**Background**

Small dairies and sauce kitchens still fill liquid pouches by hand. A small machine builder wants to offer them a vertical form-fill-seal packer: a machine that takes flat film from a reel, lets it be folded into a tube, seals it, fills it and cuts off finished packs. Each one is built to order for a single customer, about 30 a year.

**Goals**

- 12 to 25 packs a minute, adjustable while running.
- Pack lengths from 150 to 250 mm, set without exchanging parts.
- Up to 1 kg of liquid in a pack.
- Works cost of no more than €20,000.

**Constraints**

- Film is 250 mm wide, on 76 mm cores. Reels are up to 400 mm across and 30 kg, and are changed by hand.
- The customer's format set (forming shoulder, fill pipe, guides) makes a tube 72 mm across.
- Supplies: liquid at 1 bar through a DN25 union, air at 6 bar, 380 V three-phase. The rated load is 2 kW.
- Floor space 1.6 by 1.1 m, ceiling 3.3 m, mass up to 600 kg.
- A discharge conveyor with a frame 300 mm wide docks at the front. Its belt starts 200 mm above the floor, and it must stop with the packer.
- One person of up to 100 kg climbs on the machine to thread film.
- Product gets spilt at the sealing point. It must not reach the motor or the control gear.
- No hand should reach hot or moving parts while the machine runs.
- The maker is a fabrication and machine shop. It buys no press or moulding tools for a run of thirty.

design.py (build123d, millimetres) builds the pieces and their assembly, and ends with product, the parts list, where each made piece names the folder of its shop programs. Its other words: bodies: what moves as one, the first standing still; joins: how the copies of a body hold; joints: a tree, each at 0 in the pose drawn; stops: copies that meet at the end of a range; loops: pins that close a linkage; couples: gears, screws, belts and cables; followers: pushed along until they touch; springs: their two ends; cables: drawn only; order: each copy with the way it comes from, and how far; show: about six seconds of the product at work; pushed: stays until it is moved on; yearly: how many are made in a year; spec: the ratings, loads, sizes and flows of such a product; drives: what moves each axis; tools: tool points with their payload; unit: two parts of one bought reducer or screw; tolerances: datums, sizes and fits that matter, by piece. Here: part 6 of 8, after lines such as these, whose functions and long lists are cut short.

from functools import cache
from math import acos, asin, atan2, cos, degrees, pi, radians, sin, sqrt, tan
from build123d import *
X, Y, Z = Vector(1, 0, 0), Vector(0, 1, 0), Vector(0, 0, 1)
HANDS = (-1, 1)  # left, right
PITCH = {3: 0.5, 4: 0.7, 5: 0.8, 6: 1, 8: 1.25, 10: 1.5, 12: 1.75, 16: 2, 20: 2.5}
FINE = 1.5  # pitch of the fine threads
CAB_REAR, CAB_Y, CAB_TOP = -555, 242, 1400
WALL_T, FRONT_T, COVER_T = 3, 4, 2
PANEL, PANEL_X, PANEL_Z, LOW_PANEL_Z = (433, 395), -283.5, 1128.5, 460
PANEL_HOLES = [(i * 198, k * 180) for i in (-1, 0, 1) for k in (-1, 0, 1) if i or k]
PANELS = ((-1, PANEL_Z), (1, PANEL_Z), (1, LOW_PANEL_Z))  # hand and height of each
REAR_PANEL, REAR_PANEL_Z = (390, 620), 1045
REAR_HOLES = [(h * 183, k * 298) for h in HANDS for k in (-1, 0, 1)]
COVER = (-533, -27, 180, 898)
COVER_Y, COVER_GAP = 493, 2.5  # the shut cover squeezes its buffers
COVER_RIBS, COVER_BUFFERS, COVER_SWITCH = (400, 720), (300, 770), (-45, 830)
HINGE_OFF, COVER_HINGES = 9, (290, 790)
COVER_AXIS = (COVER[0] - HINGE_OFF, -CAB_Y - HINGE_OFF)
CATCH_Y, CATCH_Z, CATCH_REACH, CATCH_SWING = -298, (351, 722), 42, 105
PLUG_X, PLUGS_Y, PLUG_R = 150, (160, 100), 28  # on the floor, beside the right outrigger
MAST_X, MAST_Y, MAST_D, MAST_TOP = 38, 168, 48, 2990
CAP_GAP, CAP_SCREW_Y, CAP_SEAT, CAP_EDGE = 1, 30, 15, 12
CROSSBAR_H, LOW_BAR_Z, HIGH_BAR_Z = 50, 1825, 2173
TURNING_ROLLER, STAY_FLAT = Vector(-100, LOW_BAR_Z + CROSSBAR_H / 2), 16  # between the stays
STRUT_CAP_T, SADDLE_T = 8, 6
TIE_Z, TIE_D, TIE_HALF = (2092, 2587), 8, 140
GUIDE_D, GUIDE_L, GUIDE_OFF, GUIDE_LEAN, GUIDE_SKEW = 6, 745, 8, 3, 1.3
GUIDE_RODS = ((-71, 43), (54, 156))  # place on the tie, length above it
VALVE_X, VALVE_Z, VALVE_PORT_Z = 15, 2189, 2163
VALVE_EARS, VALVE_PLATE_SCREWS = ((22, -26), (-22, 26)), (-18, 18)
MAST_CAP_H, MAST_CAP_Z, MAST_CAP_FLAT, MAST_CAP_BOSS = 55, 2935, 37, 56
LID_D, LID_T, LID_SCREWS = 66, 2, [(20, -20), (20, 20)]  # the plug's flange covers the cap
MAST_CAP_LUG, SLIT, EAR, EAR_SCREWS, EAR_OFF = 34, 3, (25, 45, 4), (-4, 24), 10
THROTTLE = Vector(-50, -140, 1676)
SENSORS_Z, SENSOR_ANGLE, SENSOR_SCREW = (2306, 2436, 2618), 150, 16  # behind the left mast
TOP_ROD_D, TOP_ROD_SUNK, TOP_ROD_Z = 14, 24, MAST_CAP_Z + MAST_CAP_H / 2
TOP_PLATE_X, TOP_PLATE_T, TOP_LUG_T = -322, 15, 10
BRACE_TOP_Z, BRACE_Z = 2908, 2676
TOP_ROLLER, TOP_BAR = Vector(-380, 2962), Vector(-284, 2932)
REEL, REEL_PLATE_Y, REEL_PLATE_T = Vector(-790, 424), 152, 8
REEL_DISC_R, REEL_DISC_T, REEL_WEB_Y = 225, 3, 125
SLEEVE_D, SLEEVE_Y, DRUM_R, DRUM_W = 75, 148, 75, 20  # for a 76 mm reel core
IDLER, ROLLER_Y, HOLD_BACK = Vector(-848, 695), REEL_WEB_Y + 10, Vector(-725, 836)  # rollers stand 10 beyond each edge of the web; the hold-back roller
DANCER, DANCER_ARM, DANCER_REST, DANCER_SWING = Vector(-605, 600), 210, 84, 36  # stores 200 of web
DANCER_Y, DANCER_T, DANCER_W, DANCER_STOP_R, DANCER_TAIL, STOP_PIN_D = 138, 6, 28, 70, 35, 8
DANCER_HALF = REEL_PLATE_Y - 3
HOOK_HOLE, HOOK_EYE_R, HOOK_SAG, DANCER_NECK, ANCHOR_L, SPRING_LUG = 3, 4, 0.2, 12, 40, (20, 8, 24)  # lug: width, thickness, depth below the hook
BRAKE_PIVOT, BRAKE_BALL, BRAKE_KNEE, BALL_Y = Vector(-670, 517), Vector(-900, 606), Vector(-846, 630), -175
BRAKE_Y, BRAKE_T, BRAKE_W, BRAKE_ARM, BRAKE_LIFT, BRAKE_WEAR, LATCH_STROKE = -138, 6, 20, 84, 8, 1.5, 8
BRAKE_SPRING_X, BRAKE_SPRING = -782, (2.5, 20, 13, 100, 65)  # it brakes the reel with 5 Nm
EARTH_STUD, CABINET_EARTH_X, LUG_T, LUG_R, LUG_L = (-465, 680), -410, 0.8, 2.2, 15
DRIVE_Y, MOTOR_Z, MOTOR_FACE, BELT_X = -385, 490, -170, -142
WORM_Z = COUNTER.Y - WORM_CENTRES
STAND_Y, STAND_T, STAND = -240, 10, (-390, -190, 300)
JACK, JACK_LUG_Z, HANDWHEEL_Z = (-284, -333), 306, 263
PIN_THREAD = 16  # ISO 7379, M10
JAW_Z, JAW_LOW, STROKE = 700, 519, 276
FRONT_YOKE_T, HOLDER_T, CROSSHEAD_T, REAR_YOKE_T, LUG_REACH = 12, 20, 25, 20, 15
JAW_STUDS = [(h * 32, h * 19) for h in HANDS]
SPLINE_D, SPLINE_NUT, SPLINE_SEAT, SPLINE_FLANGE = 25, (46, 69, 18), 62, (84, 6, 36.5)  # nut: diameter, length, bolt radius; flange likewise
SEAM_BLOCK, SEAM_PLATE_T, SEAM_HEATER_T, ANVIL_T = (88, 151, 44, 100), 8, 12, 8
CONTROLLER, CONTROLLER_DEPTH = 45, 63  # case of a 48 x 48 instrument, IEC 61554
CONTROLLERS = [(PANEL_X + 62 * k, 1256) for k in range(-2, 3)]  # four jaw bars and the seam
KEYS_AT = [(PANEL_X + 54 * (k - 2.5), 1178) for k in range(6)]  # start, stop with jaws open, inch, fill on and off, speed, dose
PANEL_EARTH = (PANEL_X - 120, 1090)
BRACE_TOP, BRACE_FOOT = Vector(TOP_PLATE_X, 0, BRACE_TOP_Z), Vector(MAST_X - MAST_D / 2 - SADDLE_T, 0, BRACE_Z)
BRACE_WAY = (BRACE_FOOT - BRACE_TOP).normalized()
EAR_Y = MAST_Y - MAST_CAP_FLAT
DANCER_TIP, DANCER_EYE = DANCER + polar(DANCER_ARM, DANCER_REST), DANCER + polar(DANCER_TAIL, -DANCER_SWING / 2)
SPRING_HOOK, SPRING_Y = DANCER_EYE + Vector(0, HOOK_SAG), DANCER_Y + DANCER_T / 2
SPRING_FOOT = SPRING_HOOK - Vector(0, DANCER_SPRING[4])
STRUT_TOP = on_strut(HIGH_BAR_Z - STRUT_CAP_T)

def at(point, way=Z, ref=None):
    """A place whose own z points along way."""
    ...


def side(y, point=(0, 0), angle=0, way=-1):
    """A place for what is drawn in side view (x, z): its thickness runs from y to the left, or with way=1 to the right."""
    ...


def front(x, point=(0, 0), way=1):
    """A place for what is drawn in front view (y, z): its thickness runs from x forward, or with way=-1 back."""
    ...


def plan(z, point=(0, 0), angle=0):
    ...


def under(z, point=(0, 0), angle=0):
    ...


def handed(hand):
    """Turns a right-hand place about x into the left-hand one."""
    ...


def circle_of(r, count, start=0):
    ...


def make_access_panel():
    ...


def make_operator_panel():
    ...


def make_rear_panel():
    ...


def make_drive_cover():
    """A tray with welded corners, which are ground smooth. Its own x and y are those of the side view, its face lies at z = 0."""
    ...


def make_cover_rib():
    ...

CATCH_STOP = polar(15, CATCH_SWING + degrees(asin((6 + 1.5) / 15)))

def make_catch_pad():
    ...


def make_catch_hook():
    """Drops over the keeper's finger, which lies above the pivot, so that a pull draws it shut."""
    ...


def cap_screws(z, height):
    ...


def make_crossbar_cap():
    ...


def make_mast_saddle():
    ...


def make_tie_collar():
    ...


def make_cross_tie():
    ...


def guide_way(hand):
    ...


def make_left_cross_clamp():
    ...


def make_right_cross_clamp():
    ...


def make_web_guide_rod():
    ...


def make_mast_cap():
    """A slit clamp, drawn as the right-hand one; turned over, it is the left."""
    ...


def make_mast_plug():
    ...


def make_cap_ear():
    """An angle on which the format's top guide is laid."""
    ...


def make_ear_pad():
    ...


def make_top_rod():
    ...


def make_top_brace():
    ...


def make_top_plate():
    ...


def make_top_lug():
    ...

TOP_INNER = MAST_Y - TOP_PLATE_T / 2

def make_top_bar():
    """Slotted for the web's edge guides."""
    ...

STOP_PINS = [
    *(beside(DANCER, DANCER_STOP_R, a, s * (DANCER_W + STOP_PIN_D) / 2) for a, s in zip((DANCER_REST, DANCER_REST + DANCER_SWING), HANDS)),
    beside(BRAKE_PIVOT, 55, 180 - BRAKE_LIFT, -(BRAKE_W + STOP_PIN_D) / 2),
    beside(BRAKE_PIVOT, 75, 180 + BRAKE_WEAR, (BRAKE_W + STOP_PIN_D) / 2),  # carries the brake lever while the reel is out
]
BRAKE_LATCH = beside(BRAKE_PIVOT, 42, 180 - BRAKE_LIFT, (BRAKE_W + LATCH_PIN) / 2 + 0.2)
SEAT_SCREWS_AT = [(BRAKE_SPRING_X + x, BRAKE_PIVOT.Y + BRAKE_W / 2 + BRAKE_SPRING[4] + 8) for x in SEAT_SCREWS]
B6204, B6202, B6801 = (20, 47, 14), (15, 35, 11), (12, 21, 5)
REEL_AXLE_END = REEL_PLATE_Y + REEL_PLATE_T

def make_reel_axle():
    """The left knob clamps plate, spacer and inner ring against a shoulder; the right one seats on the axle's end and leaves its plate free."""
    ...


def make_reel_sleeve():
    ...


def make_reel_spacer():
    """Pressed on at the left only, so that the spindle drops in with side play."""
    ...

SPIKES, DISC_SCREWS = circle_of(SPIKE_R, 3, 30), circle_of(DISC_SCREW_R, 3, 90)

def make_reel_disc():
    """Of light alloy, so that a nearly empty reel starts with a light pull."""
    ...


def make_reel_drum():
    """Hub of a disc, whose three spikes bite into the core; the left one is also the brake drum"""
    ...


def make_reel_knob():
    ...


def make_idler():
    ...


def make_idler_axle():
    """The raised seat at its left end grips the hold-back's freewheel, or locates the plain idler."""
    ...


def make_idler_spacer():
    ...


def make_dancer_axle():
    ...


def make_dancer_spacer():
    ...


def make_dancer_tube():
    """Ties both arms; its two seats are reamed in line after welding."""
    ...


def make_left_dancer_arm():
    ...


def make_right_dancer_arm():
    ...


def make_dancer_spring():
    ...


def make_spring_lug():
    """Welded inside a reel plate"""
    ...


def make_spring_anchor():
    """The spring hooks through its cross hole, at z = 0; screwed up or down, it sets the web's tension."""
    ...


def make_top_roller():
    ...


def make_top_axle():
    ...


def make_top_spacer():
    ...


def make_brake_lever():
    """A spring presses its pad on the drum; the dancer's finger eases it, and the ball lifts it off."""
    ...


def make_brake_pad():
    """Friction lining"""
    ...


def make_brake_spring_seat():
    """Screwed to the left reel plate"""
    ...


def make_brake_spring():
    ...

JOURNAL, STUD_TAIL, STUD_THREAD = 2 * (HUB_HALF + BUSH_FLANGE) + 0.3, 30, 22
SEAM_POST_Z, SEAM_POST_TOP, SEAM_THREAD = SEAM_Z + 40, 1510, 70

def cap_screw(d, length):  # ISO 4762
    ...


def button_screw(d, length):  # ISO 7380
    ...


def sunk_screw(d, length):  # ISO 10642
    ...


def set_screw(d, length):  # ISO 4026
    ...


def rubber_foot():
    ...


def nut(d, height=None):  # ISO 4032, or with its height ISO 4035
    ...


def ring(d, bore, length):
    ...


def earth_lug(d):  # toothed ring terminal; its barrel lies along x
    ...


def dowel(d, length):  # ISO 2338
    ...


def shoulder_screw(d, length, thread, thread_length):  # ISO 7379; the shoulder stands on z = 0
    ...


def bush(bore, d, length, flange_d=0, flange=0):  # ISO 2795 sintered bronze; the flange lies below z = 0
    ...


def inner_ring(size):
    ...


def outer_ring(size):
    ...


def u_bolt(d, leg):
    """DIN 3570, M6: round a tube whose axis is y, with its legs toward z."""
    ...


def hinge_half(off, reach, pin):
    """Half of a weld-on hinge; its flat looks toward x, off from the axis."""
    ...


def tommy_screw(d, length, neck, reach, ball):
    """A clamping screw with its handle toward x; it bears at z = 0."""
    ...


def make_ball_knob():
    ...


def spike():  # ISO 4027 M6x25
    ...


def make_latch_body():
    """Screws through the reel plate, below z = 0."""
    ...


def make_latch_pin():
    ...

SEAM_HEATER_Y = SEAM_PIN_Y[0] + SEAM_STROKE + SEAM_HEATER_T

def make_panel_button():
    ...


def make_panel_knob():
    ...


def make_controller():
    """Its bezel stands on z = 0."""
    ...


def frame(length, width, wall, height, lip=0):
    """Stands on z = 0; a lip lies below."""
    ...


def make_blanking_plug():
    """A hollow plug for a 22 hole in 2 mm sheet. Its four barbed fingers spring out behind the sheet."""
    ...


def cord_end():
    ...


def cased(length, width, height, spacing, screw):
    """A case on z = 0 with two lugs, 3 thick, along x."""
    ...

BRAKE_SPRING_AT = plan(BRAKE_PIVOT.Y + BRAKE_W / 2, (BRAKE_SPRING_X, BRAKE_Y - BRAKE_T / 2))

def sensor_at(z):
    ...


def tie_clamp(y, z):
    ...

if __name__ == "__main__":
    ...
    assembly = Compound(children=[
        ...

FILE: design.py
        *[under(VALVE_Z - 6, (VALVE_X + x, y)) * cap_screw(5, 16) for x, y in VALVE_EARS],  # Valve screw
        *[plan(HIGH_BAR_Z, (MAST_X, h * MAST_Y)) * make_crossbar_cap() for h in HANDS],  # Crossbar cap
        *[front(MAST_X + CAP_SEAT, (h * MAST_Y + y, z)) * cap_screw(6, 25) for h in HANDS for _, y, z in cap_screws(HIGH_BAR_Z, CROSSBAR_H)],  # Clamp screw
        *[plan(HIGH_BAR_Z + CROSSBAR_H - 18, (STRUT_TOP.X, h * MAST_Y)) * cap_screw(8, 40) for h in HANDS],  # Strut head screw
        side(TIE_HALF, (MAST_X, TIE_Z[1])) * make_cross_tie(),  # Cross tie-2
        tie_clamp(GUIDE_RODS[0][0], TIE_Z[1]) * make_left_cross_clamp(),  # Left cross clamp-2
        tie_clamp(GUIDE_RODS[1][0], TIE_Z[1]) * make_right_cross_clamp(),  # Right cross clamp-2
        *[tie_clamp(y, TIE_Z[1]) * at((-10, 0, 0), -X) * set_screw(4, 6) for y, _ in GUIDE_RODS],  # Cross clamp screw
        *[plan(TIE_Z[1], (MAST_X, h * MAST_Y)) * handed(h) * make_tie_collar() for h in HANDS],  # Tie collar
        *[front(MAST_X + TIE_D / 2 + 10, (h * (TIE_HALF - 7), TIE_Z[1])) * cap_screw(5, 10) for h in HANDS],  # Collar screw
        *[front(MAST_X + MAST_D / 2 + 10, (h * MAST_Y, TIE_Z[1])) * cap_screw(5, 10) for h in HANDS],  # Collar screw
        *[tie_clamp(y, TIE_Z[1]) * at(X * GUIDE_OFF + guide_way(h) * (up - GUIDE_L), guide_way(h)) * make_web_guide_rod() for h, (y, up) in zip(HANDS, GUIDE_RODS)],  # Web guide rod
        *[tie_clamp(y, TIE_Z[1]) * at((15, 0, 0), X) * set_screw(4, 4) for y, _ in GUIDE_RODS],  # Grub screw M4
        *[plan(MAST_TOP, (MAST_X, h * MAST_Y)) * make_mast_plug() for h in HANDS],  # Mast plug
        *[plan(MAST_TOP + LID_T, (MAST_X + x, h * MAST_Y + y)) * button_screw(4, 10) for h in HANDS for x, y in LID_SCREWS],  # Mounting screw
        *[plan(TOP_ROD_Z, (MAST_X, h * MAST_Y)) * handed(h) * make_mast_cap() for h in HANDS],  # Mast cap
        *[plan(TOP_ROD_Z, (MAST_X, h * MAST_Y)) * handed(h) * at((10, MAST_CAP_LUG, k * 15), X) * cap_screw(6, 20) for h in HANDS for k in HANDS],  # Mast cap screw
        *[plan(TOP_ROD_Z - 25, (MAST_X + EAR_OFF, h * EAR_Y), 90 + 90 * h) * make_cap_ear() for h in HANDS],  # Cap ear
        *[side(h * (EAR_Y - 4), (MAST_X + EAR_OFF, TOP_ROD_Z), way=-h) * make_ear_pad() for h in HANDS],  # Ear pad
        *[side(h * (EAR_Y - 10), (MAST_X + x, TOP_ROD_Z), way=-h) * sunk_screw(4, 16) for h in HANDS for x in EAR_SCREWS],  # Ear screw
        side(-MAST_Y + TOP_PLATE_T / 2) * make_top_plate(),  # Top plate-1
        side(TOP_LUG_T - TOP_INNER) * make_top_lug(),  # Top lug-1
        front(TOP_PLATE_X, (-MAST_Y, TOP_ROD_Z)) * make_top_rod(),  # Top rod-1
        at(BRACE_TOP - Y * MAST_Y, BRACE_WAY, BRACE_WAY.cross(Y)) * make_top_brace(),  # Top brace-1
        front(MAST_X - MAST_D / 2, (-MAST_Y, BRACE_Z), -1) * make_mast_saddle(),  # Mast saddle-1
        side(MAST_Y + TOP_PLATE_T / 2) * make_top_plate(),  # Top plate-2
        side(TOP_INNER) * make_top_lug(),  # Top lug-2
        front(TOP_PLATE_X, (MAST_Y, TOP_ROD_Z)) * make_top_rod(),  # Top rod-2
        at(BRACE_TOP + Y * MAST_Y, BRACE_WAY, BRACE_WAY.cross(Y)) * make_top_brace(),  # Top brace-2
        front(MAST_X - MAST_D / 2, (MAST_Y, BRACE_Z), -1) * make_mast_saddle(),  # Mast saddle-2
        *[plan(TOP_ROD_Z, (MAST_X, h * MAST_Y)) * handed(h) * at((9 - MAST_CAP_BOSS, 13, 0), Y) * set_screw(6, 6) for h in HANDS],  # Stay screw
        *[front(MAST_X, (h * MAST_Y, BRACE_Z), -1) * u_bolt(48, 40) for h in HANDS],  # Mast U-bolt
        *[front(MAST_X - MAST_D / 2 - SADDLE_T, (h * MAST_Y + k * (MAST_D / 2 + 3), BRACE_Z), -1) * nut(6) for h in HANDS for k in HANDS],  # Nut M6
        front(TOP_BAR.X - 5, (0, TOP_BAR.Y)) * make_top_bar(),  # Top bar-1
        *[side(h * TOP_INNER, (TOP_BAR.X, TOP_BAR.Y + k * 10), way=h) * button_screw(5, 20) for h in HANDS for k in HANDS],  # Top bar screw
        Pos(THROTTLE) * ring(20, 10, 14),  # Throttle-1
        *[sensor_at(z) * cased(22, 14, 12, 2 * SENSOR_SCREW, 3) for z in SENSORS_Z],  # Web sensor
        *[sensor_at(z) * Pos(s * SENSOR_SCREW, 0, 3) * button_screw(3, 8) for z in SENSORS_Z for s in HANDS],  # Sensor screw
        # Rollers, reel and brake
        side(0, TOP_ROLLER) * make_top_axle(),  # Top axle-1
        side(0, TOP_ROLLER) * make_top_roller(),  # Top roller-1
        *[side(h * ROLLER_Y, TOP_ROLLER, way=-h) * outer_ring(B6801) for h in HANDS],  # Top roller bearing outer ring
        *[side(h * ROLLER_Y, TOP_ROLLER, way=-h) * inner_ring(B6801) for h in HANDS],  # Top roller bearing inner ring
        *[side(h * ROLLER_Y, TOP_ROLLER, way=h) * make_top_spacer() for h in HANDS],  # Top spacer
        side(MAST_Y + TOP_PLATE_T / 2, TOP_ROLLER, way=1) * cap_screw(6, 25),  # Top axle screw-1

        side(-MAST_Y - TOP_PLATE_T / 2, TOP_ROLLER, -85) * tommy_screw(6, 25, 34, 62, 0),  # Tommy screw-1
        side(0, TURNING_ROLLER) * make_top_axle(),  # Top axle-2
        side(0, TURNING_ROLLER) * make_top_roller(),  # Top roller-2
        *[side(h * ROLLER_Y, TURNING_ROLLER, way=-h) * outer_ring(B6801) for h in HANDS],  # Top roller bearing outer ring
        *[side(h * ROLLER_Y, TURNING_ROLLER, way=-h) * inner_ring(B6801) for h in HANDS],  # Top roller bearing inner ring
        *[side(h * ROLLER_Y, TURNING_ROLLER, way=h) * make_top_spacer() for h in HANDS],  # Top spacer
        *[side(h * (MAST_Y + TOP_PLATE_T / 2), TURNING_ROLLER, way=h) * cap_screw(6, 25) for h in HANDS],  # Top axle screw
        side(0, IDLER) * make_idler_axle(),  # Idler axle-1
        side(0, IDLER) * make_idler(),  # Idler-1
        *[side(h * ROLLER_Y, IDLER, way=-h) * outer_ring(B6202) for h in HANDS],  # Idler bearing outer ring
        *[side(h * ROLLER_Y, IDLER, way=-h) * inner_ring(B6202) for h in HANDS],  # Idler bearing inner ring
        *[side(h * ROLLER_Y, IDLER, way=h) * make_idler_spacer() for h in HANDS],  # Idler spacer
        side(0, HOLD_BACK) * make_idler_axle(),  # Idler axle-2
        side(0, HOLD_BACK) * make_idler(),  # Idler-2
        side(ROLLER_Y, HOLD_BACK) * ring(46, 40, 2 * ROLLER_Y),  # Hold-back sleeve-1
        side(-ROLLER_Y, HOLD_BACK, way=1) * outer_ring(B6202),  # Freewheel outer ring-1
        side(-ROLLER_Y, HOLD_BACK, way=1) * inner_ring(B6202),  # Freewheel inner ring-1
        side(ROLLER_Y, HOLD_BACK) * outer_ring(B6202),  # Idler bearing outer ring-3
        side(ROLLER_Y, HOLD_BACK) * inner_ring(B6202),  # Idler bearing inner ring-3
        *[side(h * ROLLER_Y, HOLD_BACK, way=h) * make_idler_spacer() for h in HANDS],  # Idler spacer
        side(0, DANCER_TIP) * make_dancer_axle(),  # Dancer axle-1
        side(0, DANCER_TIP) * make_idler(),  # Idler-3
        *[side(h * ROLLER_Y, DANCER_TIP, way=-h) * outer_ring(B6202) for h in HANDS],  # Idler bearing outer ring
        *[side(h * ROLLER_Y, DANCER_TIP, way=-h) * inner_ring(B6202) for h in HANDS],  # Idler bearing inner ring
        *[side(h * ROLLER_Y, DANCER_TIP, way=h) * make_dancer_spacer() for h in HANDS],  # Dancer spacer
        side(0, DANCER) * make_dancer_tube(),  # Dancer tube-1
        side(-DANCER_Y, DANCER, DANCER_REST) * make_left_dancer_arm(),  # Left dancer arm-1
        side(DANCER_Y + DANCER_T, DANCER, DANCER_REST) * make_right_dancer_arm(),  # Right dancer arm-1
        *[plan(SPRING_FOOT.Y - SPRING_LUG[2], (SPRING_FOOT.X, h * SPRING_Y), 90 - 90 * h) * make_spring_lug() for h in HANDS],  # Spring lug
        *[plan(SPRING_FOOT.Y + HOOK_SAG, (SPRING_FOOT.X, h * SPRING_Y)) * make_spring_anchor() for h in HANDS],  # Spring anchor
        *[under(SPRING_FOOT.Y - SPRING_LUG[2], (SPRING_FOOT.X, h * SPRING_Y)) * nut(6) for h in HANDS],  # Nut M6
        *[plan(SPRING_FOOT.Y, (SPRING_FOOT.X, h * SPRING_Y), 90) * make_dancer_spring() for h in HANDS],  # Dancer spring
        *[side(h * (DANCER_Y + DANCER_T), DANCER_TIP, way=h) * sunk_screw(6, 16) for h in HANDS],  # Sunk screw M6
        *[side(h * DANCER_HALF, DANCER, way=-h) * bush(15, 19, 16, 25, 2.8) for h in HANDS],  # Dancer bush
        side(0, DANCER) * make_idler_axle(),  # Idler axle-3
        *[side(h * (REEL_PLATE_Y + REEL_PLATE_T), c, way=h) * cap_screw(8, 20) for h in HANDS for c in (IDLER, DANCER, HOLD_BACK)],  # Axle screw
        side(0, REEL) * make_reel_axle(),  # Reel axle-1
        side(0, REEL) * make_reel_sleeve(),  # Reel sleeve-1
        *[side(h * SLEEVE_Y, REEL, way=-h) * outer_ring(B6204) for h in HANDS],  # Reel bearing outer ring
        *[side(h * SLEEVE_Y, REEL, way=-h) * inner_ring(B6204) for h in HANDS],  # Reel bearing inner ring
        side(-SLEEVE_Y, REEL) * make_reel_spacer(),  # Reel spacer-1
        side(-REEL_WEB_Y, REEL) * make_reel_disc(),  # Reel disc-1
        side(-REEL_WEB_Y - REEL_DISC_T, REEL) * make_reel_drum(),  # Reel drum-1
        side(REEL_WEB_Y, REEL, way=1) * make_reel_disc(),  # Reel disc-2
        side(REEL_WEB_Y + REEL_DISC_T, REEL, way=1) * make_reel_drum(),  # Reel drum-2
        *[at((REEL.X + SLEEVE_D / 2 + 30, h * (REEL_WEB_Y + REEL_DISC_T + 8), REEL.Y), X) * set_screw(8, 30) for h in HANDS],  # Drum screw
        *[side(h * REEL_WEB_Y, REEL, way=h) * under(0, c) * sunk_screw(4, 10) for h in HANDS for c in DISC_SCREWS],  # Disc screw
        *[side(h * REEL_WEB_Y, REEL, way=h) * plan(21, c) * spike() for h in HANDS for c in SPIKES],  # Core spike
        *[side(y, REEL, way=h) * make_reel_knob() for h, y in zip(HANDS, (-REEL_AXLE_END, REEL_AXLE_END + 1.5))],  # Reel knob
        *[side(y, REEL, way=h) * Pos(0, 0, 13) * set_screw(10, 35) for h, y in zip(HANDS, (1 - REEL_AXLE_END, REEL_AXLE_END + 1.5))],  # Reel stud
        side(BRAKE_Y, BRAKE_PIVOT) * make_brake_lever(),  # Brake lever-1
        side(BRAKE_Y, REEL) * make_brake_pad(),  # Brake pad-1
        side(BRAKE_Y - 40, BRAKE_BALL) * set_screw(6, 40),  # Ball stud-1
        side(BALL_Y, BRAKE_BALL) * make_ball_knob(),  # Ball knob-1
        BRAKE_SPRING_AT * make_brake_spring(),  # Brake spring-1
        side(BRAKE_Y - BRAKE_T - 0.15, BRAKE_PIVOT) * bush(10, 16, 24.7),  # Brake bush-1
        side(BRAKE_Y - BRAKE_T, BRAKE_PIVOT) * shoulder_screw(10, 25, 8, 13),  # Brake pivot-1
        side(BRAKE_Y, BRAKE_PIVOT, way=1) * nut(8, 4),  # Brake pivot nut-1
        BRAKE_SPRING_AT * Pos(0, 0, BRAKE_SPRING[4]) * make_brake_spring_seat(),  # Brake spring seat-1
        BRAKE_SPRING_AT * Pos(0, 0, BRAKE_SPRING[4] - 29) * dowel(12, 45),  # Spring guide pin-1
        *[side(-REEL_AXLE_END, c) * button_screw(6, 20) for c in SEAT_SCREWS_AT],  # Spring seat screw
        *[side(-REEL_AXLE_END, c, way=1) * dowel(8, 24) for c in STOP_PINS],  # Stop pin
        side(-REEL_AXLE_END, BRAKE_LATCH) * make_latch_body(),  # Latch body-1
        side(-REEL_AXLE_END, BRAKE_LATCH) * make_latch_pin(),  # Latch pin-1
        # Panels and drive cover
        *[side(h * CAB_Y, (PANEL_X, z), way=h) * make_access_panel() for h, z in PANELS[::2]],  # Access panel
        side(CAB_Y + COVER_T, (PANEL_X, PANEL_Z)) * make_operator_panel(),  # Operator panel-1
        *[side(CAB_Y + COVER_T, c, way=1) * make_controller() for c in CONTROLLERS],  # Temperature controller
        *[side(CAB_Y, c) * frame(CONTROLLER + 8, CONTROLLER + 8, 4, 10) for c in CONTROLLERS],  # Controller clip
        *[side(CAB_Y + COVER_T, c, way=1) * make_panel_button() for c in KEYS_AT[:3]],  # Panel button
        side(CAB_Y + COVER_T, KEYS_AT[3], way=1) * make_panel_knob(),  # Fill switch-1
        side(CAB_Y + COVER_T, KEYS_AT[4], way=1) * make_panel_knob(),  # Speed knob-1
        side(CAB_Y + COVER_T, KEYS_AT[5], way=1) * make_panel_knob(),  # Dose knob-1
        *[side(CAB_Y, c) * ring(30, 22, 5) for c in KEYS_AT],  # Button nut
        side(CAB_Y + COVER_T, PANEL_EARTH, way=1) * button_screw(4, 10),  # Mounting screw-18
        side(CAB_Y, PANEL_EARTH, 180) * earth_lug(4),  # Earth lug-7
        side(CAB_Y - LUG_T, PANEL_EARTH) * nut(4),  # Nut M4-9
        *[side(h * (CAB_Y + COVER_T), (PANEL_X + u, z + v), way=h) * button_screw(5, 10) for h, z in PANELS for u, v in PANEL_HOLES],  # Panel screw
        front(CAB_REAR, (0, REAR_PANEL_Z), -1) * make_rear_panel(),  # Rear panel-1
        *[front(CAB_REAR - COVER_T, (y, REAR_PANEL_Z + z), -1) * button_screw(5, 10) for y, z in REAR_HOLES],  # Panel screw
        *[side(-CAB_Y, (COVER[1] - 3, z), way=1) * rubber_foot() for z in COVER_BUFFERS],  # Cover buffer
        side(-COVER_Y) * make_drive_cover(),  # Drive cover-1
        *[side(COVER_T - COVER_Y, ((COVER[0] + COVER[1]) / 2, z), way=1) * make_cover_rib() for z in COVER_RIBS],  # Cover rib
        *[plan(z, COVER_AXIS) * hinge_half(HINGE_OFF, 22, False) for z in COVER_HINGES],  # Cover hinge socket
        *[front(COVER[1], (CATCH_Y, z)) * make_catch_pad() for z in CATCH_Z],  # Catch pad
        *[front(COVER[1], (CATCH_Y + CATCH_STOP.X, z + CATCH_STOP.Y)) * dowel(3, 10) for z in CATCH_Z],  # Catch stop
        front(COVER[1], (DRIVE_Y, WORM_Z)) * make_blanking_plug(),  # Crank hole plug-1
        *[front(COVER[1] + 6.5, (CATCH_Y, z)) * make_catch_hook() for z in CATCH_Z],  # Catch hook
        *[front(COVER[1] + 6, (CATCH_Y, z)) * shoulder_screw(6, 4, 5, 9.5) for z in CATCH_Z],  # Catch pivot
        *[front(COVER[1] + x, (CATCH_Y, z)) * ring(12, 6.4, 0.5) for x in (6, 9.5) for z in CATCH_Z],  # Catch washer
        # Ends of the two cords
        at((PLUG_X, PLUGS_Y[0], PLUG_R), X) * cord_end(),  # Mains plug-1
        at((PLUG_X, PLUGS_Y[1], PLUG_R), X) * cord_end(),  # Conveyor coupler-1
    ])


def made(count, folder, material, finish, **more):
    return count, {"folder": folder, "material": material, "finish": finish, **more}


def bought(count, name, **more):
    return count, {"bought": name, **more}


def male(d, z0, z1, pitch=None):
    return {"male": True, "d": d, "pitch": pitch or PITCH[d], "from": [0, 0, z0], "to": [0, 0, z1]}


def bore(d, start, way, depth, pitch=None):
    return {"male": False, "d": d, "pitch": pitch or PITCH[d], "from": list(start), "to": list(Vector(start) + way * depth)}


def every(name, first=1, last=None):
    return [f"{name}-{k}" for k in range(first, (last or PARTS[name][0]) + 1)]


def joined(how, firsts, seconds):
    """Joins copies pair by pair, or all of one list to the only one of the other."""
    return [[firsts[k % len(firsts)], seconds[k % len(seconds)], how] for k in range(max(len(firsts), len(seconds)))]


def put(copies, way=None, travel=0, **more):
    return {"put": copies, **({"from": list(way), "travel": travel} if way else {}), **more}


def group(name, *steps):
    return {"group": name, "steps": list(steps)}


def in_side(point, y=0):
    return [point.X, y, point.Y]


def in_plan(point, z=JAW_Z):
    return [point.X, point.Y, z]


def hinge(name, on, point, axis, span=None, **more):
    return {"name": name, "type": "hinge", "on": on, "moves": name, "at": list(point), "axis": list(axis), **({"range": span} if span else {}), **more}


def slide(name, on, point, axis, span, **more):
    return {**hinge(name, on, point, axis, span, **more), "type": "slide"}


def loop(first, second, point, axis):
    return {"between": [first, second], "at": list(point), "axis": list(axis)}


def cable(d, finish, *route, bend=4):
    """Runs through corners, each rounded over bend diameters at most; a body's name passes the corners after it to that body."""
    body, bodies, corners = "frame", [], []
    for item in route:
        if isinstance(item, str):
            body = item
        else:
            bodies.append(body)
            corners.append(Vector(item))
    legs = [b - a for a, b in zip(corners, corners[1:])]
    room = [leg.length / (1 if k in (0, len(legs) - 1) else 2) for k, leg in enumerate(legs)]
    points = [(bodies[0], corners[0], legs[0])]
    for k in range(1, len(legs)):
        cut = min(bend * d, room[k - 1], room[k])
        points += [(bodies[k], corners[k] + leg.normalized() * (s * cut), leg) for s, leg in zip(HANDS, legs[k - 1 : k + 1])]
    points.append((bodies[-1], corners[-1], legs[-1]))
    points = [a for a, b in zip(points, [*points[1:], None]) if not b or (a[1] - b[1]).length > 1]
    return {"d": d, "finish": finish, "through": [[body, [round(v, 1) for v in point], [round(v, 3) for v in way.normalized()]] for body, point, way in points]}


KNIFE_CYLINDER_NAME = "compact air cylinder with return spring and FKM seals, bore 32, stroke 15, 6 bar"

# Parts list: count and entry
PARTS = {
    "Sill": made(2, "sill", "mild steel S235", "white paint"),
    "Cross channel": made(2, "cross_channel", "mild steel S235", "white paint"),
    "Wing channel": made(2, "wing_channel", "mild steel S235", "white paint"),
    "Side bar": made(2, "side_bar", "mild steel S235", "white paint"),
    "Outrigger channel": made(4, "outrigger_channel", "mild steel S235", "white paint"),
    "Tread plate": made(2, "tread_plate", "mild steel S235", "white paint"),
    "Foot plate": made(8, "foot_plate", "mild steel S235", "white paint"),
    "Foot boss": made(8, "foot_boss", "mild steel S235", "white paint"),
    "Left bearing wall": made(1, "left_bearing_wall", "mild steel S235", "dark grey paint"),
    "Right bearing wall": made(1, "right_bearing_wall", "mild steel S235", "dark grey paint"),
    "Floor sheet": made(1, "floor_sheet", "steel DC01", "dark grey paint"),
    "Lower shelf": made(1, "lower_shelf", "mild steel S235", "dark grey paint"),
    "Upper shelf": made(1, "upper_shelf", "mild steel S235", "dark grey paint"),
    "Panel bar": made(2, "panel_bar", "mild steel S235", "dark grey paint"),
    "Cabinet boss": made(4, "cabinet_boss", "mild steel S235", "dark grey paint"),
    "Foot": bought(8, "levelling foot M20x70, 76 pad", finish="stainless steel", material="stainless steel 304", threads=[male(20, 70, 20)]),
    "Foot pad": made(8, "foot_pad", "rubber NBR", "black rubber"),
    "Buffer": made(4, "buffer", "rubber NBR", "black rubber"),
    "Spline bush": bought(2, "flanged bronze bush 20x24x20", finish="bronze", material="sintered bronze"),
    "Camshaft": made(1, "camshaft", "steel C45", "steel"),
    "Timing cam": made(2, "timing_cam", "acetal (POM)", "white plastic"),
    "Knife cam": made(1, "knife_cam", "acetal (POM)", "white plastic"),
    "Timing cam screw": bought(3, "ISO4026 M6x12"),
    "Cam key": bought(2, "parallel key DIN 6885 A 10x8x32", finish="steel", material="steel C45"),
    "Lift cam": made(1, "lift_cam", "steel C45", "steel"),
    "Jaw cam": made(1, "jaw_cam", "alloy steel 42CrMo4", "steel"),
    "Grub screw M8": bought(4, "ISO4026 M8x8"),
    "Strap bearing inner ring": bought(1, "sealed ball bearing 61824-2RS, 120x150x16", finish="steel", material="bearing steel 100Cr6", grams=220),
    "Strap bearing outer ring": bought(1, "sealed ball bearing 61824-2RS, 120x150x16", finish="steel", material="bearing steel 100Cr6", grams=430),
    "Lift strap": made(1, "lift_strap", "mild steel S235", "blackened steel"),
    "Cam bearing housing": bought(2, "flange bearing UCF 207", finish="dark grey paint", material="cast iron", grams=1050),
    "Cam bearing insert": bought(2, "flange bearing UCF 207", finish="steel", material="bearing steel 100Cr6", grams=400, threads=[bore(6, (23.8, 0, 39.5), -X, 6.3)]),
    "Cam bearing screw": bought(2, "ISO4026 M6x6"),
    "Nut M12": bought(10, "ISO4032 M12"),
    "Cam bearing bolt": bought(8, "ISO4017 M12x40"),
    "Slot sheet": made(1, "slot_sheet", "steel DC01", "dark grey paint"),
    "Window sheet": made(1, "window_sheet", "steel DC01", "dark grey paint"),
    "Splash screw": bought(8, "ISO7380 M5x10"),
    "Chain wheel key": bought(1, "parallel key DIN 6885 A 10x8x25", finish="steel", material="steel C45"),
    "Chain wheel": bought(1, "sprocket 10B-1, 42 teeth, bore 35 with keyway", finish="blackened steel", material="steel C45", threads=[bore(6, (32, 0, 9), -X, 11.2)]),
    "Wheel screw": bought(2, "ISO4026 M6x10"),
    "Cam switch": bought(3, "plunger limit switch M16, 24 V 3 A", finish="brass", material="brass C360", grams=60, threads=[male(16, 20, -30, 1.5)]),
    "Switch plunger": bought(3, "plunger limit switch M16, 24 V 3 A", finish="steel", material="stainless steel 304", grams=12),
    "Bulkhead nut": bought(5, "ISO4035 M16x1.5"),
    "Counter bearing housing": bought(1, "flange bearing UCF 205", finish="dark grey paint", material="cast iron", grams=600),
    "Counter bearing insert": bought(1, "flange bearing UCF 205", finish="steel", material="bearing steel 100Cr6", grams=190, threads=[bore(6, (17, 0, 31.5), -X, 4.5)]),
    "Counter bearing bolt": bought(4, "ISO4017 M10x25"),
    "End washer": made(9, "end_washer", "mild steel S235", "zinc steel"),
    "End screw": bought(9, "ISO7380 M8x16"),
    "Jaw stud": made(1, "jaw_stud", "steel C45", "blackened steel", threads=[male(16, -STUD_TAIL, STUD_THREAD - STUD_TAIL)]),
    "Stud nut": bought(3, "ISO4032 M16"),
    "Jaw lever": made(1, "jaw_lever", "structural steel S355", "dark grey paint"),
    "Lever hub": made(1, "lever_hub", "mild steel S235", "dark grey paint"),
    "Lever bush": bought(4, "flanged bronze bush 25x32x32", finish="bronze", material="sintered bronze"),
    "Roller stud": bought(1, "sealed cam roller KR 32 PP", finish="steel", material="bearing steel 100Cr6", grams=50, threads=[male(12, -11, -25, 1.5)]),
    "Cam roller": bought(1, "sealed cam roller KR 32 PP", finish="steel", material="bearing steel 100Cr6", grams=50),
    "Jaw link": bought(1, "ROD M12x90"),
    "Jaw link nut": bought(2, "ISO4035 M12"),
    "Jaw link end": bought(2, "rod end ISO 12240-4 K M12, PTFE-lined", finish="zinc steel", material="steel C45", threads=[bore(12, (50, 0, 0), -X, 22)]),
    "Jaw link ball": bought(2, "rod end ISO 12240-4 K M12, PTFE-lined", finish="chrome", material="bearing steel 100Cr6"),
    "Jaw link washer": bought(1, "ISO7089 M12"),
    "Jaw link bolt": bought(2, "ISO4017 M12x35"),
    "Carriage plate": made(1, "carriage_plate", "mild steel S235", "dark grey paint"),
    "Apron": made(1, "apron", "stainless steel 304", "stainless steel"),
    "Guide sleeve": made(2, "guide_sleeve", "mild steel S235", "dark grey paint"),
    "Rod post": made(4, "rod_post", "mild steel S235", "dark grey paint"),
    "Lift lug": made(2, "lift_lug", "mild steel S235", "dark grey paint"),
    "Guide bush": bought(4, "flanged bronze bush 25x32x32", finish="bronze", material="sintered bronze"),
    "Rod bush": bought(6, "bronze bush 20x24x25", finish="bronze", material="sintered bronze"),
    "Jaw terminals": bought(1, "plug box IP65 with three keyed sockets and cord grips, 230 V 10 A", finish="grey plastic", material="PBT-GF30", grams=260),
    "Mounting screw": bought(18, "ISO7380 M4x10"),
    "Trailing gland": bought(2, "GLAND M16", finish="white plastic"),
    "Spline ring": bought(1, "sealed rotary ball spline nut 25", finish="steel", material="bearing steel 100Cr6", grams=480),
    "Spline nut": bought(
        1, "sealed rotary ball spline nut 25", finish="steel", material="bearing steel 100Cr6", grams=520,
        threads=[bore(5, c, Z, 11) for c in circle_of(SPLINE_NUT[2], 6)]
    ),
    "Spline ring screw": bought(4, "ISO4762 M5x16"),
    "Crank screw": bought(6, "ISO4762 M5x20"),
    "Double crank": made(1, "double_crank", "mild steel S235", "blackened steel"),
    "Front yoke": made(1, "front_yoke", "stainless steel 304", "stainless steel"),
    "Jaw insulator": made(4, "jaw_insulator", "PPS-GF40", "brown plastic"),
    "Jaw bar": made(4, "jaw_bar", "brass C360", "brass"),
    "Jaw heater": bought(4, "cartridge heater 10x130 with Pt100 and thermal cut-out, 230 V 200 W", finish="stainless steel", material="stainless steel 304", grams=48),
    "Heater screw": bought(4, "ISO4026 M4x10"),
    "Front lead tube": made(1, "front_lead_tube", "stainless steel 304", "stainless steel"),
    "Rear lead tube": made(1, "rear_lead_tube", "stainless steel 304", "stainless steel"),
    "Lead grip": bought(3, "push-in strain-relief grommet 12 for three leads of 3, 200 C", finish="red silicone", material="silicone"),
    "Feeler": bought(1, "ISO4762 M6x40"),
    "Jaw sensor": bought(1, "inductive sensor M8x45, 2 mm, 24 V, for 150 C", finish="stainless steel", material="stainless steel 304", grams=15, threads=[male(8, 0, -45, 1)]),
    "Jaw sensor nut": bought(1, "ISO4035 M8x1"),
    "Earth lug": bought(7, "earth lug, toothed ring terminal M4", finish="tin", material="copper"),
    "Earth lug screw": bought(6, "ISO7380 M4x6"),
    "Front jaw screw": bought(4, "ISO10642 M5x25"),
    "Jaw rod": made(2, "jaw_rod", "hardened shaft steel", "chrome"),
    "Front rod screw": bought(2, "ISO10642 M8x25"),
    "Jaw holder": made(1, "jaw_holder", "stainless steel 304", "stainless steel", threads=[bore(8, (y, z, 0), Z, HOLDER_T) for y, z in JAW_STUDS]),
    "Holder bush": bought(4, "dry-running bronze bush with graphite 20x24x20, for 250 C", finish="bronze", material="sintered bronze"),
    "Rear jaw screw": bought(4, "ISO4762 M5x35"),
    "Jaw spring": made(2, "jaw_spring", "spring steel", "blackened steel"),
    "Crosshead": made(1, "crosshead", "mild steel S235", "zinc steel"),
    "Link lug": made(2, "link_lug", "mild steel S235", "zinc steel"),
    "Knife": made(1, "knife", "stainless steel 420", "stainless steel"),
    "Knife screw": bought(2, "ISO7380 M4x8 A2"),
    "Knife bar": made(1, "knife_bar", "stainless steel 304", "stainless steel"),
    "Knife cylinder": bought(1, KNIFE_CYLINDER_NAME, finish="aluminium", material="aluminium 6063-T6", grams=190),
    "Knife ram": bought(1, KNIFE_CYLINDER_NAME, finish="chrome", material="stainless steel 304", grams=60, threads=[male(8, -4, -12)]),
    "Knife spacer": made(4, "knife_spacer", "stainless steel 304", "stainless steel"),
    "Knife cylinder screw": bought(4, "ISO4762 M5x70"),
    "Nut M8": bought(6, "ISO4032 M8"),
    "Jaw bolt": bought(2, "ISO4762 M8x120"),
    "Rear yoke": made(1, "rear_yoke", "mild steel S235", "zinc steel"),
    "Rear rod screw": bought(2, "ISO4762 M8x30"),
    "Toggle link": made(2, "toggle_link", "mild steel S235", "blackened steel"),
    "Link bush": bought(8, "flanged bronze bush 12x16x12", finish="bronze", material="sintered bronze"),
    "Link pin": bought(8, "shoulder screw ISO 7379 12x12 M10", finish="blackened steel", material="alloy steel 42CrMo4", threads=[male(10, 0, -PIN_THREAD)]),
    "Guide shaft": made(2, "guide_shaft", "hardened shaft steel", "chrome"),
    "Guide shaft screw": bought(4, "ISO4026 M6x16"),
    "Spline shaft": bought(1, "ball spline shaft 25x486, hardened and ground, ends 20", finish="steel", material="hardened shaft steel"),
    "Spline lever": made(1, "spline_lever", "steel C45", "blackened steel"),
    "Spline pin": bought(1, "ISO2338 8x40"),
    "Spline cap": made(1, "spline_cap", "free-cutting steel 11SMnPb30", "blackened steel"),
    "Cable duct": bought(1, "slotted cable duct 40x40", finish="grey plastic", material="PVC"),
    "Front plug": bought(1, "multipole connector IP65 in a surface housing, keyed, 24 poles and earth, 250 V 10 A", finish="grey plastic", material="PC", grams=220),
    "Rock tube": made(1, "rock_tube", "mild steel S235", "dark grey paint"),
    "Stroke arm": made(1, "stroke_arm", "mild steel S235", "dark grey paint"),
    "Stroke lug": made(1, "stroke_lug", "mild steel S235", "dark grey paint"),
    "Lift arm": made(2, "lift_arm", "mild steel S235", "dark grey paint"),
    "Rock axle": made(1, "rock_axle", "hardened shaft steel", "steel"),
    "Push rod": bought(1, "ROD M16x600"),
    "Push rod nut": bought(2, "ISO4035 M16"),
    "Push rod end": bought(1, "rod end ISO 12240-4 K M16, PTFE-lined", finish="zinc steel", material="steel C45", threads=[bore(16, (64, 0, 0), -X, 28)]),
    "Push rod ball": bought(1, "rod end ISO 12240-4 K M16, PTFE-lined", finish="chrome", material="bearing steel 100Cr6"),
    "Stroke stud": made(1, "stroke_stud", "steel C45", "blackened steel"),
    "Stroke washer": bought(1, "ISO7089 M16"),
    "Stroke bolt": bought(1, "ROD M16x90"),
    "Stroke screw": bought(1, "ISO4017 M10x200"),
    "Stroke screw nut": bought(1, "ISO7040 M10"),
    "Lift link": made(2, "lift_link", "mild steel S235", "blackened steel"),
    "Frame earth lug": bought(1, "earth lug, toothed ring terminal M6", finish="tin", material="copper"),
    "Earth screw": bought(1, "ISO7380 M6x10"),
    "Control plate": made(1, "control_plate", "galvanised steel DX51D", "zinc steel"),
    "Standoff": bought(4, "STANDOFF M3x8"),
    "Rail": bought(3, "top-hat rail EN 60715 35x7.5", finish="zinc steel", material="galvanised steel DX51D"),
    "Nut M4": bought(9, "ISO4032 M4"),
    "Rail screw": bought(6, "ISO7380 M4x8"),
    "Cable entry": bought(1, "push-in cable entry frame 270x24 with split grommets and cord grips, IP54", finish="black plastic", material="PA6"),
    "Inverter": bought(1, "frequency inverter 400 V 0.75 kW with brake output, 108x128x138, heat sink through the wall", finish="grey plastic", material="PC-ABS", grams=1400),
    "Motor breaker": bought(1, "motor circuit breaker 3-pole, 1.6 to 2.5 A", finish="grey plastic", material="PA6", grams=260),
    "Contactor": bought(3, "contactor 3-pole 9 A, coil 24 V DC", finish="grey plastic", material="PA6", grams=330),
    "Heater breaker": bought(1, "residual-current circuit breaker 2-pole 10 A, 30 mA", finish="grey plastic", material="PA6", grams=230),
    "Supply breaker": bought(1, "circuit breaker 2-pole 2 A", finish="grey plastic", material="PA6", grams=210),
    "Power supply": bought(1, "power supply 230 V to 24 V DC 2.5 A", finish="grey plastic", material="PA6", grams=300),
    "Safety relay": bought(1, "safety relay 24 V, two channels, manual reset", finish="grey plastic", material="PA6", grams=170),
    "Logic module": bought(1, "programmable logic module 24 V, 16 inputs and 8 outputs", finish="grey plastic", material="PA6", grams=320),
    "Terminal strip": bought(1, "terminal strip, 36 three-tier terminals 2.5 mm2 and earth terminals", finish="grey plastic", material="PA6", grams=800),
    "Conveyor contactor": bought(1, "modular contactor 4-pole 25 A, 36 wide, coil 24 V DC", finish="grey plastic", material="PA6", grams=230),
    "Valve board": made(1, "valve_board", "FR4", "green plastic"),
    "Board screw": bought(4, "ISO7380 M3x6"),
    "Control plate screw": bought(4, "ISO7380 M6x10"),
    "Rear wall": made(1, "rear_wall", "mild steel S235", "white paint"),
    "Left wall": made(1, "left_wall", "mild steel S235", "white paint"),
    "Right wall": made(1, "right_wall", "mild steel S235", "white paint"),
    "Weld nut": bought(42, "round weld nut M5 with 16 flange", finish="white paint", material="mild steel S235", threads=[bore(5, (0, 0, 0), Z, 5)]),
    "Top rail": made(2, "top_rail", "mild steel S235", "white paint"),
    "Left reel plate": made(1, "left_reel_plate", "mild steel S235", "white paint"),
    "Right reel plate": made(1, "right_reel_plate", "mild steel S235", "white paint"),
    "Catch keeper": made(2, "catch_keeper", "mild steel S235", "white paint"),
    "Cover hinge pin": bought(2, "weld-on hinge 16x90, pin half", finish="white paint", material="mild steel S235"),
    "Wall stiffener": made(1, "wall_stiffener", "mild steel S235", "white paint"),
    "Wall screw": bought(7, "ISO7380 M5x8", finish="white paint"),
    "Cabinet screw": bought(4, "ISO7380 M8x16", finish="white paint"),
    "Front wall": made(1, "front_wall", "mild steel S235", "white paint"),
    "Apron collar": made(2, "apron_collar", "mild steel S235", "white paint"),
    "Left recess wall": made(1, "left_recess_wall", "mild steel S235", "white paint"),
    "Right recess wall": made(1, "right_recess_wall", "mild steel S235", "white paint"),
    "Cheek floor": made(2, "cheek_floor", "mild steel S235", "white paint"),
    "Cheek shelf": made(2, "cheek_shelf", "mild steel S235", "white paint"),
    "Cheek roof": made(1, "cheek_roof", "mild steel S235", "white paint"),
    "Seam sleeve": made(1, "seam_sleeve", "mild steel S235", "white paint"),
    "Sleeve block": made(1, "sleeve_block", "mild steel S235", "white paint"),
    "Fascia": made(1, "fascia", "mild steel S235", "white paint"),
    "Plate seat": made(2, "plate_seat", "mild steel S235", "white paint"),
    "Dock pad": made(1, "dock_pad", "mild steel S235", "white paint"),
    "Gland pad": made(1, "gland_pad", "mild steel S235", "white paint"),
    "Dock key": made(1, "dock_key", "mild steel S235", "white paint"),
    "Door hinge pin": bought(4, "weld-on hinge 10x60, pin half", finish="white paint", material="mild steel S235"),
    "Front dowel": bought(4, "ISO2338 6x16"),
    "Photocell": bought(1, "diffuse photocell in a swivel ball mount M30, side lead, range 15 to 60, 24 V", finish="black plastic", material="PA6", grams=120, threads=[male(30, -4, -22, 1.5)]),
    "Photocell nut": bought(1, "ring nut M30x1.5", finish="black plastic", material="PA6", threads=[bore(30, (0, 0, 0), Z, 5, 1.5)]),
    "Stop button": bought(2, "emergency stop button M22, two break contacts, 24 V", finish="black plastic", material="PA6", grams=60, threads=[male(22, -3, -31, 1.5)]),
    "Button nut": bought(9, "ring nut M22x1.5", finish="black plastic", material="PA6", threads=[bore(22, (0, 0, 0), Z, 5, 1.5)]),
    "Gland": bought(2, "cable gland M20x1.5 for 8 to 13", finish="white plastic", material="PA6", threads=[male(20, 0, -8, 1.5)]),
    "Nipple": bought(4, "bulkhead hose nipple M12x1.5 with a side port behind the wall, 8 hose", finish="blackened steel", material="brass C360", threads=[male(12, 0, -14, 1.5)]),
    "Union": bought(2, "bulkhead hose nipple M16x1.5, 12 hose", finish="blackened steel", material="brass C360", threads=[male(16, 0, -14, 1.5)]),
    "Thin nut": bought(5, "ISO4035 M12x1.5"),
    "Air valve": bought(3, "solenoid air valve 3/2, G1/8, 24 V 3 W", finish="aluminium", material="aluminium A380", grams=110),
    "Air valve screw": bought(6, "ISO7380 M3x6"),
    "Ram plate": made(1, "ram_plate", "mild steel S235", "blackened steel"),
    "Seam pin": made(2, "seam_pin", "stainless steel 304", "stainless steel"),
    "Sunk screw M5": bought(6, "ISO10642 M5x16"),
    "Seam block": made(1, "seam_block", "aluminium 6061-T6", "black anodised aluminium"),
    "Sunk screw M6": bought(5, "ISO10642 M6x16"),
    "Seam cylinder": bought(
        1, "screw-in air cylinder with return spring and FKM seals, bore 25, stroke 20, 6 bar", finish="stainless steel", material="stainless steel 304",
        grams=150, threads=[male(20, 0, -8, 1.5)]
    ),
    "Seam ram": bought(
        1, "screw-in air cylinder with return spring and FKM seals, bore 25, stroke 20, 6 bar", finish="chrome", material="stainless steel 304", grams=55,
        threads=[male(6, SEAM_HEATER_Y - SEAM_BLOCK[2] - 9, SEAM_HEATER_Y - SEAM_BLOCK[2])]
    ),
    "Seam heater": made(1, "seam_heater", "aluminium 6061-T6", "grey PTFE"),
    "Seam guide": made(1, "seam_guide", "stainless steel 304", "stainless steel"),
    "Seam cartridge": bought(1, "cartridge heater 6.5x70 with Pt100 and cut-out, 230 V 150 W", finish="stainless steel", material="stainless steel 304", grams=14),
    "Grub screw M4": bought(3, "ISO4026 M4x4"),
    "Seam anvil": made(1, "seam_anvil", "wear steel 450 HB", "blackened steel"),
    "Seam guard": made(1, "seam_guard", "steel DC01", "white paint"),
    "Guard side": made(1, "guard_side", "steel DC01", "white paint"),
    "Guard bush": bought(2, "push-in cable bush 10, bore 7", finish="white plastic", material="PTFE"),
    "Guard top": made(1, "guard_top", "mild steel S235", "white paint"),
    "Guard screw": bought(2, "ISO4762 M5x10"),
    "Seam post": made(1, "seam_post", "stainless steel 420", "stainless steel", threads=[male(16, SEAM_POST_TOP - SEAM_POST_Z, SEAM_POST_TOP - SEAM_POST_Z - SEAM_THREAD, FINE)]),
    "Seam nut": made(1, "seam_nut", "stainless steel 304", "stainless steel", threads=[bore(16, (0, 0, 0), Z, 12, 1.5)]),
    "Seam limit pin": bought(1, "ISO2338 4x24"),
    "Front screw": bought(4, "ISO10642 M5x12", finish="white paint"),
    "Plate dowel": bought(2, "ISO2338 4x16"),
    "Jaw plate": made(1, "jaw_plate", "mild steel S235", "white paint"),
    "Heat shield": made(1, "heat_shield", "stainless steel 304", "stainless steel"),
    "Jaw plate screw": bought(10, "ISO4762 M5x10", finish="zinc steel"),
    "Start button": bought(1, "push button M22, one make contact, 24 V", finish="black plastic", material="PA6", grams=35, threads=[male(22, -3, -31, 1.5)]),
    "Main switch": bought(1, "enclosed main switch 3-pole, 400 V 16 A", finish="black plastic", material="PA6", grams=380),
    "Main switch screw": bought(2, "ISO7380 M5x12"),
    "Cable bush": bought(4, "push-in cable bush 14, bore 11", finish="white plastic", material="PA6"),

    "Lead bush": bought(4, "push-in cable bush 20, bore 16", finish="white plastic", material="PA6"),
    "Cover switch": bought(1, "inductive safety switch, two channels, 24 V", finish="black plastic", material="PA6", grams=40),
    "Cover switch screw": bought(2, "ISO7380 M3x6"),
    "Cheek door": made(2, "cheek_door", "mild steel S235", "white paint"),
    "Door hinge socket": bought(4, "weld-on hinge 10x60, socket half", finish="white paint", material="mild steel S235"),
    "Door gasket": made(2, "door_gasket", "foam", "black rubber"),
    "Door screw": bought(6, "ISO7380 M5x16", finish="white paint"),
    "Countershaft": made(1, "countershaft", "steel C45", "steel"),
    "Counter bearing screw": bought(1, "ISO4026 M6x5"),
    "Clutch key": bought(1, "parallel key DIN 6885 A 8x7x40", finish="steel", material="steel C45"),
    "Slip clutch": bought(
        1, "torque limiter 80 Nm with sprocket 10B-1, 21 teeth", finish="blackened steel", material="steel C45", grams=2400,
        threads=[bore(6, (24, 0, 49), -X, 8.2)]
    ),
    "Hub screw": bought(2, "ISO4026 M6x8"),
    "Chain": bought(1, "roller chain 10B-1, 94 links with a connecting link", finish="blackened steel", material="steel C45", grams=1450),
    "Gearbox key": bought(1, "parallel key DIN 6885 A 8x7x56", finish="steel", material="steel C45"),
    "Stand plate": made(1, "stand_plate", "mild steel S235", "dark grey paint"),
    "Stand spacer": made(4, "stand_spacer", "mild steel S235", "dark grey paint"),
    "Gearbox shelf": made(1, "gearbox_shelf", "mild steel S235", "dark grey paint"),
    "Stand gusset": made(3, "stand_gusset", "mild steel S235", "dark grey paint"),
    "Jack lug": made(1, "jack_lug", "mild steel S235", "dark grey paint"),
    "Chain slipper": made(1, "chain_slipper", "phenolic laminate", "brown plastic"),
    "Slipper washer": bought(1, "ISO7089 M10"),
    "Slipper bolt": bought(1, "ISO4017 M10x35"),
    "Stand bolt": bought(4, "ISO4017 M10x55"),
    "Gearbox": bought(1, "worm gearbox size 63, 20:1, hollow output 25, input with hexagon end", finish="dark grey paint", material="cast iron", grams=9500),
    "Worm wheel": bought(1, "worm gearbox size 63, 20:1, hollow output 25, input with hexagon end", finish="bronze", material="phosphor bronze", grams=2000),
    "Worm shaft": bought(1, "worm gearbox size 63, 20:1, hollow output 25, input with hexagon end", finish="steel", material="case-hardening steel 16MnCr5", grams=900),
    "Worm key": bought(1, "parallel key DIN 6885 A 6x6x40", finish="steel", material="steel C45"),
    "Worm pulley": made(1, "worm_pulley", "aluminium 6061-T6", "aluminium"),
    "Gearbox screw": bought(4, "ISO4762 M8x20"),
    "Motor slide": made(1, "motor_slide", "mild steel S235", "dark grey paint"),
    "Motor bed": made(1, "motor_bed", "mild steel S235", "dark grey paint", threads=[bore(12, (*JACK, 0), Z, STAND_T)]),
    "Jack screw": bought(1, "ROD M12x170"),
    "Motor": bought(1, "brake motor with locking hand release, IEC 80 B3, 380 V three-phase, 0.75 kW, 1400 rpm", finish="grey paint", material="aluminium A380", grams=10200),
    "Motor rotor": bought(1, "brake motor with locking hand release, IEC 80 B3, 380 V three-phase, 0.75 kW, 1400 rpm", finish="steel", material="steel C45", grams=3800),
    "Motor bolt": bought(4, "ISO4017 M8x30"),
    "Motor key": bought(1, "parallel key DIN 6885 A 6x6x28", finish="steel", material="steel C45"),
    "Variator": bought(1, "spring-loaded variable-speed pulley 160, bore 19", finish="aluminium", material="aluminium A380", grams=2100, threads=[bore(6, (20, 0, -23), -X, 7.7)]),
    "Jack sleeve": made(1, "jack_sleeve", "free-cutting steel 11SMnPb30", "blackened steel"),
    "Handwheel": bought(1, "handwheel DIN 950 100 with handle, M12", finish="aluminium", material="aluminium A380", threads=[bore(12, (0, 0, 14), -Z, 22)]),
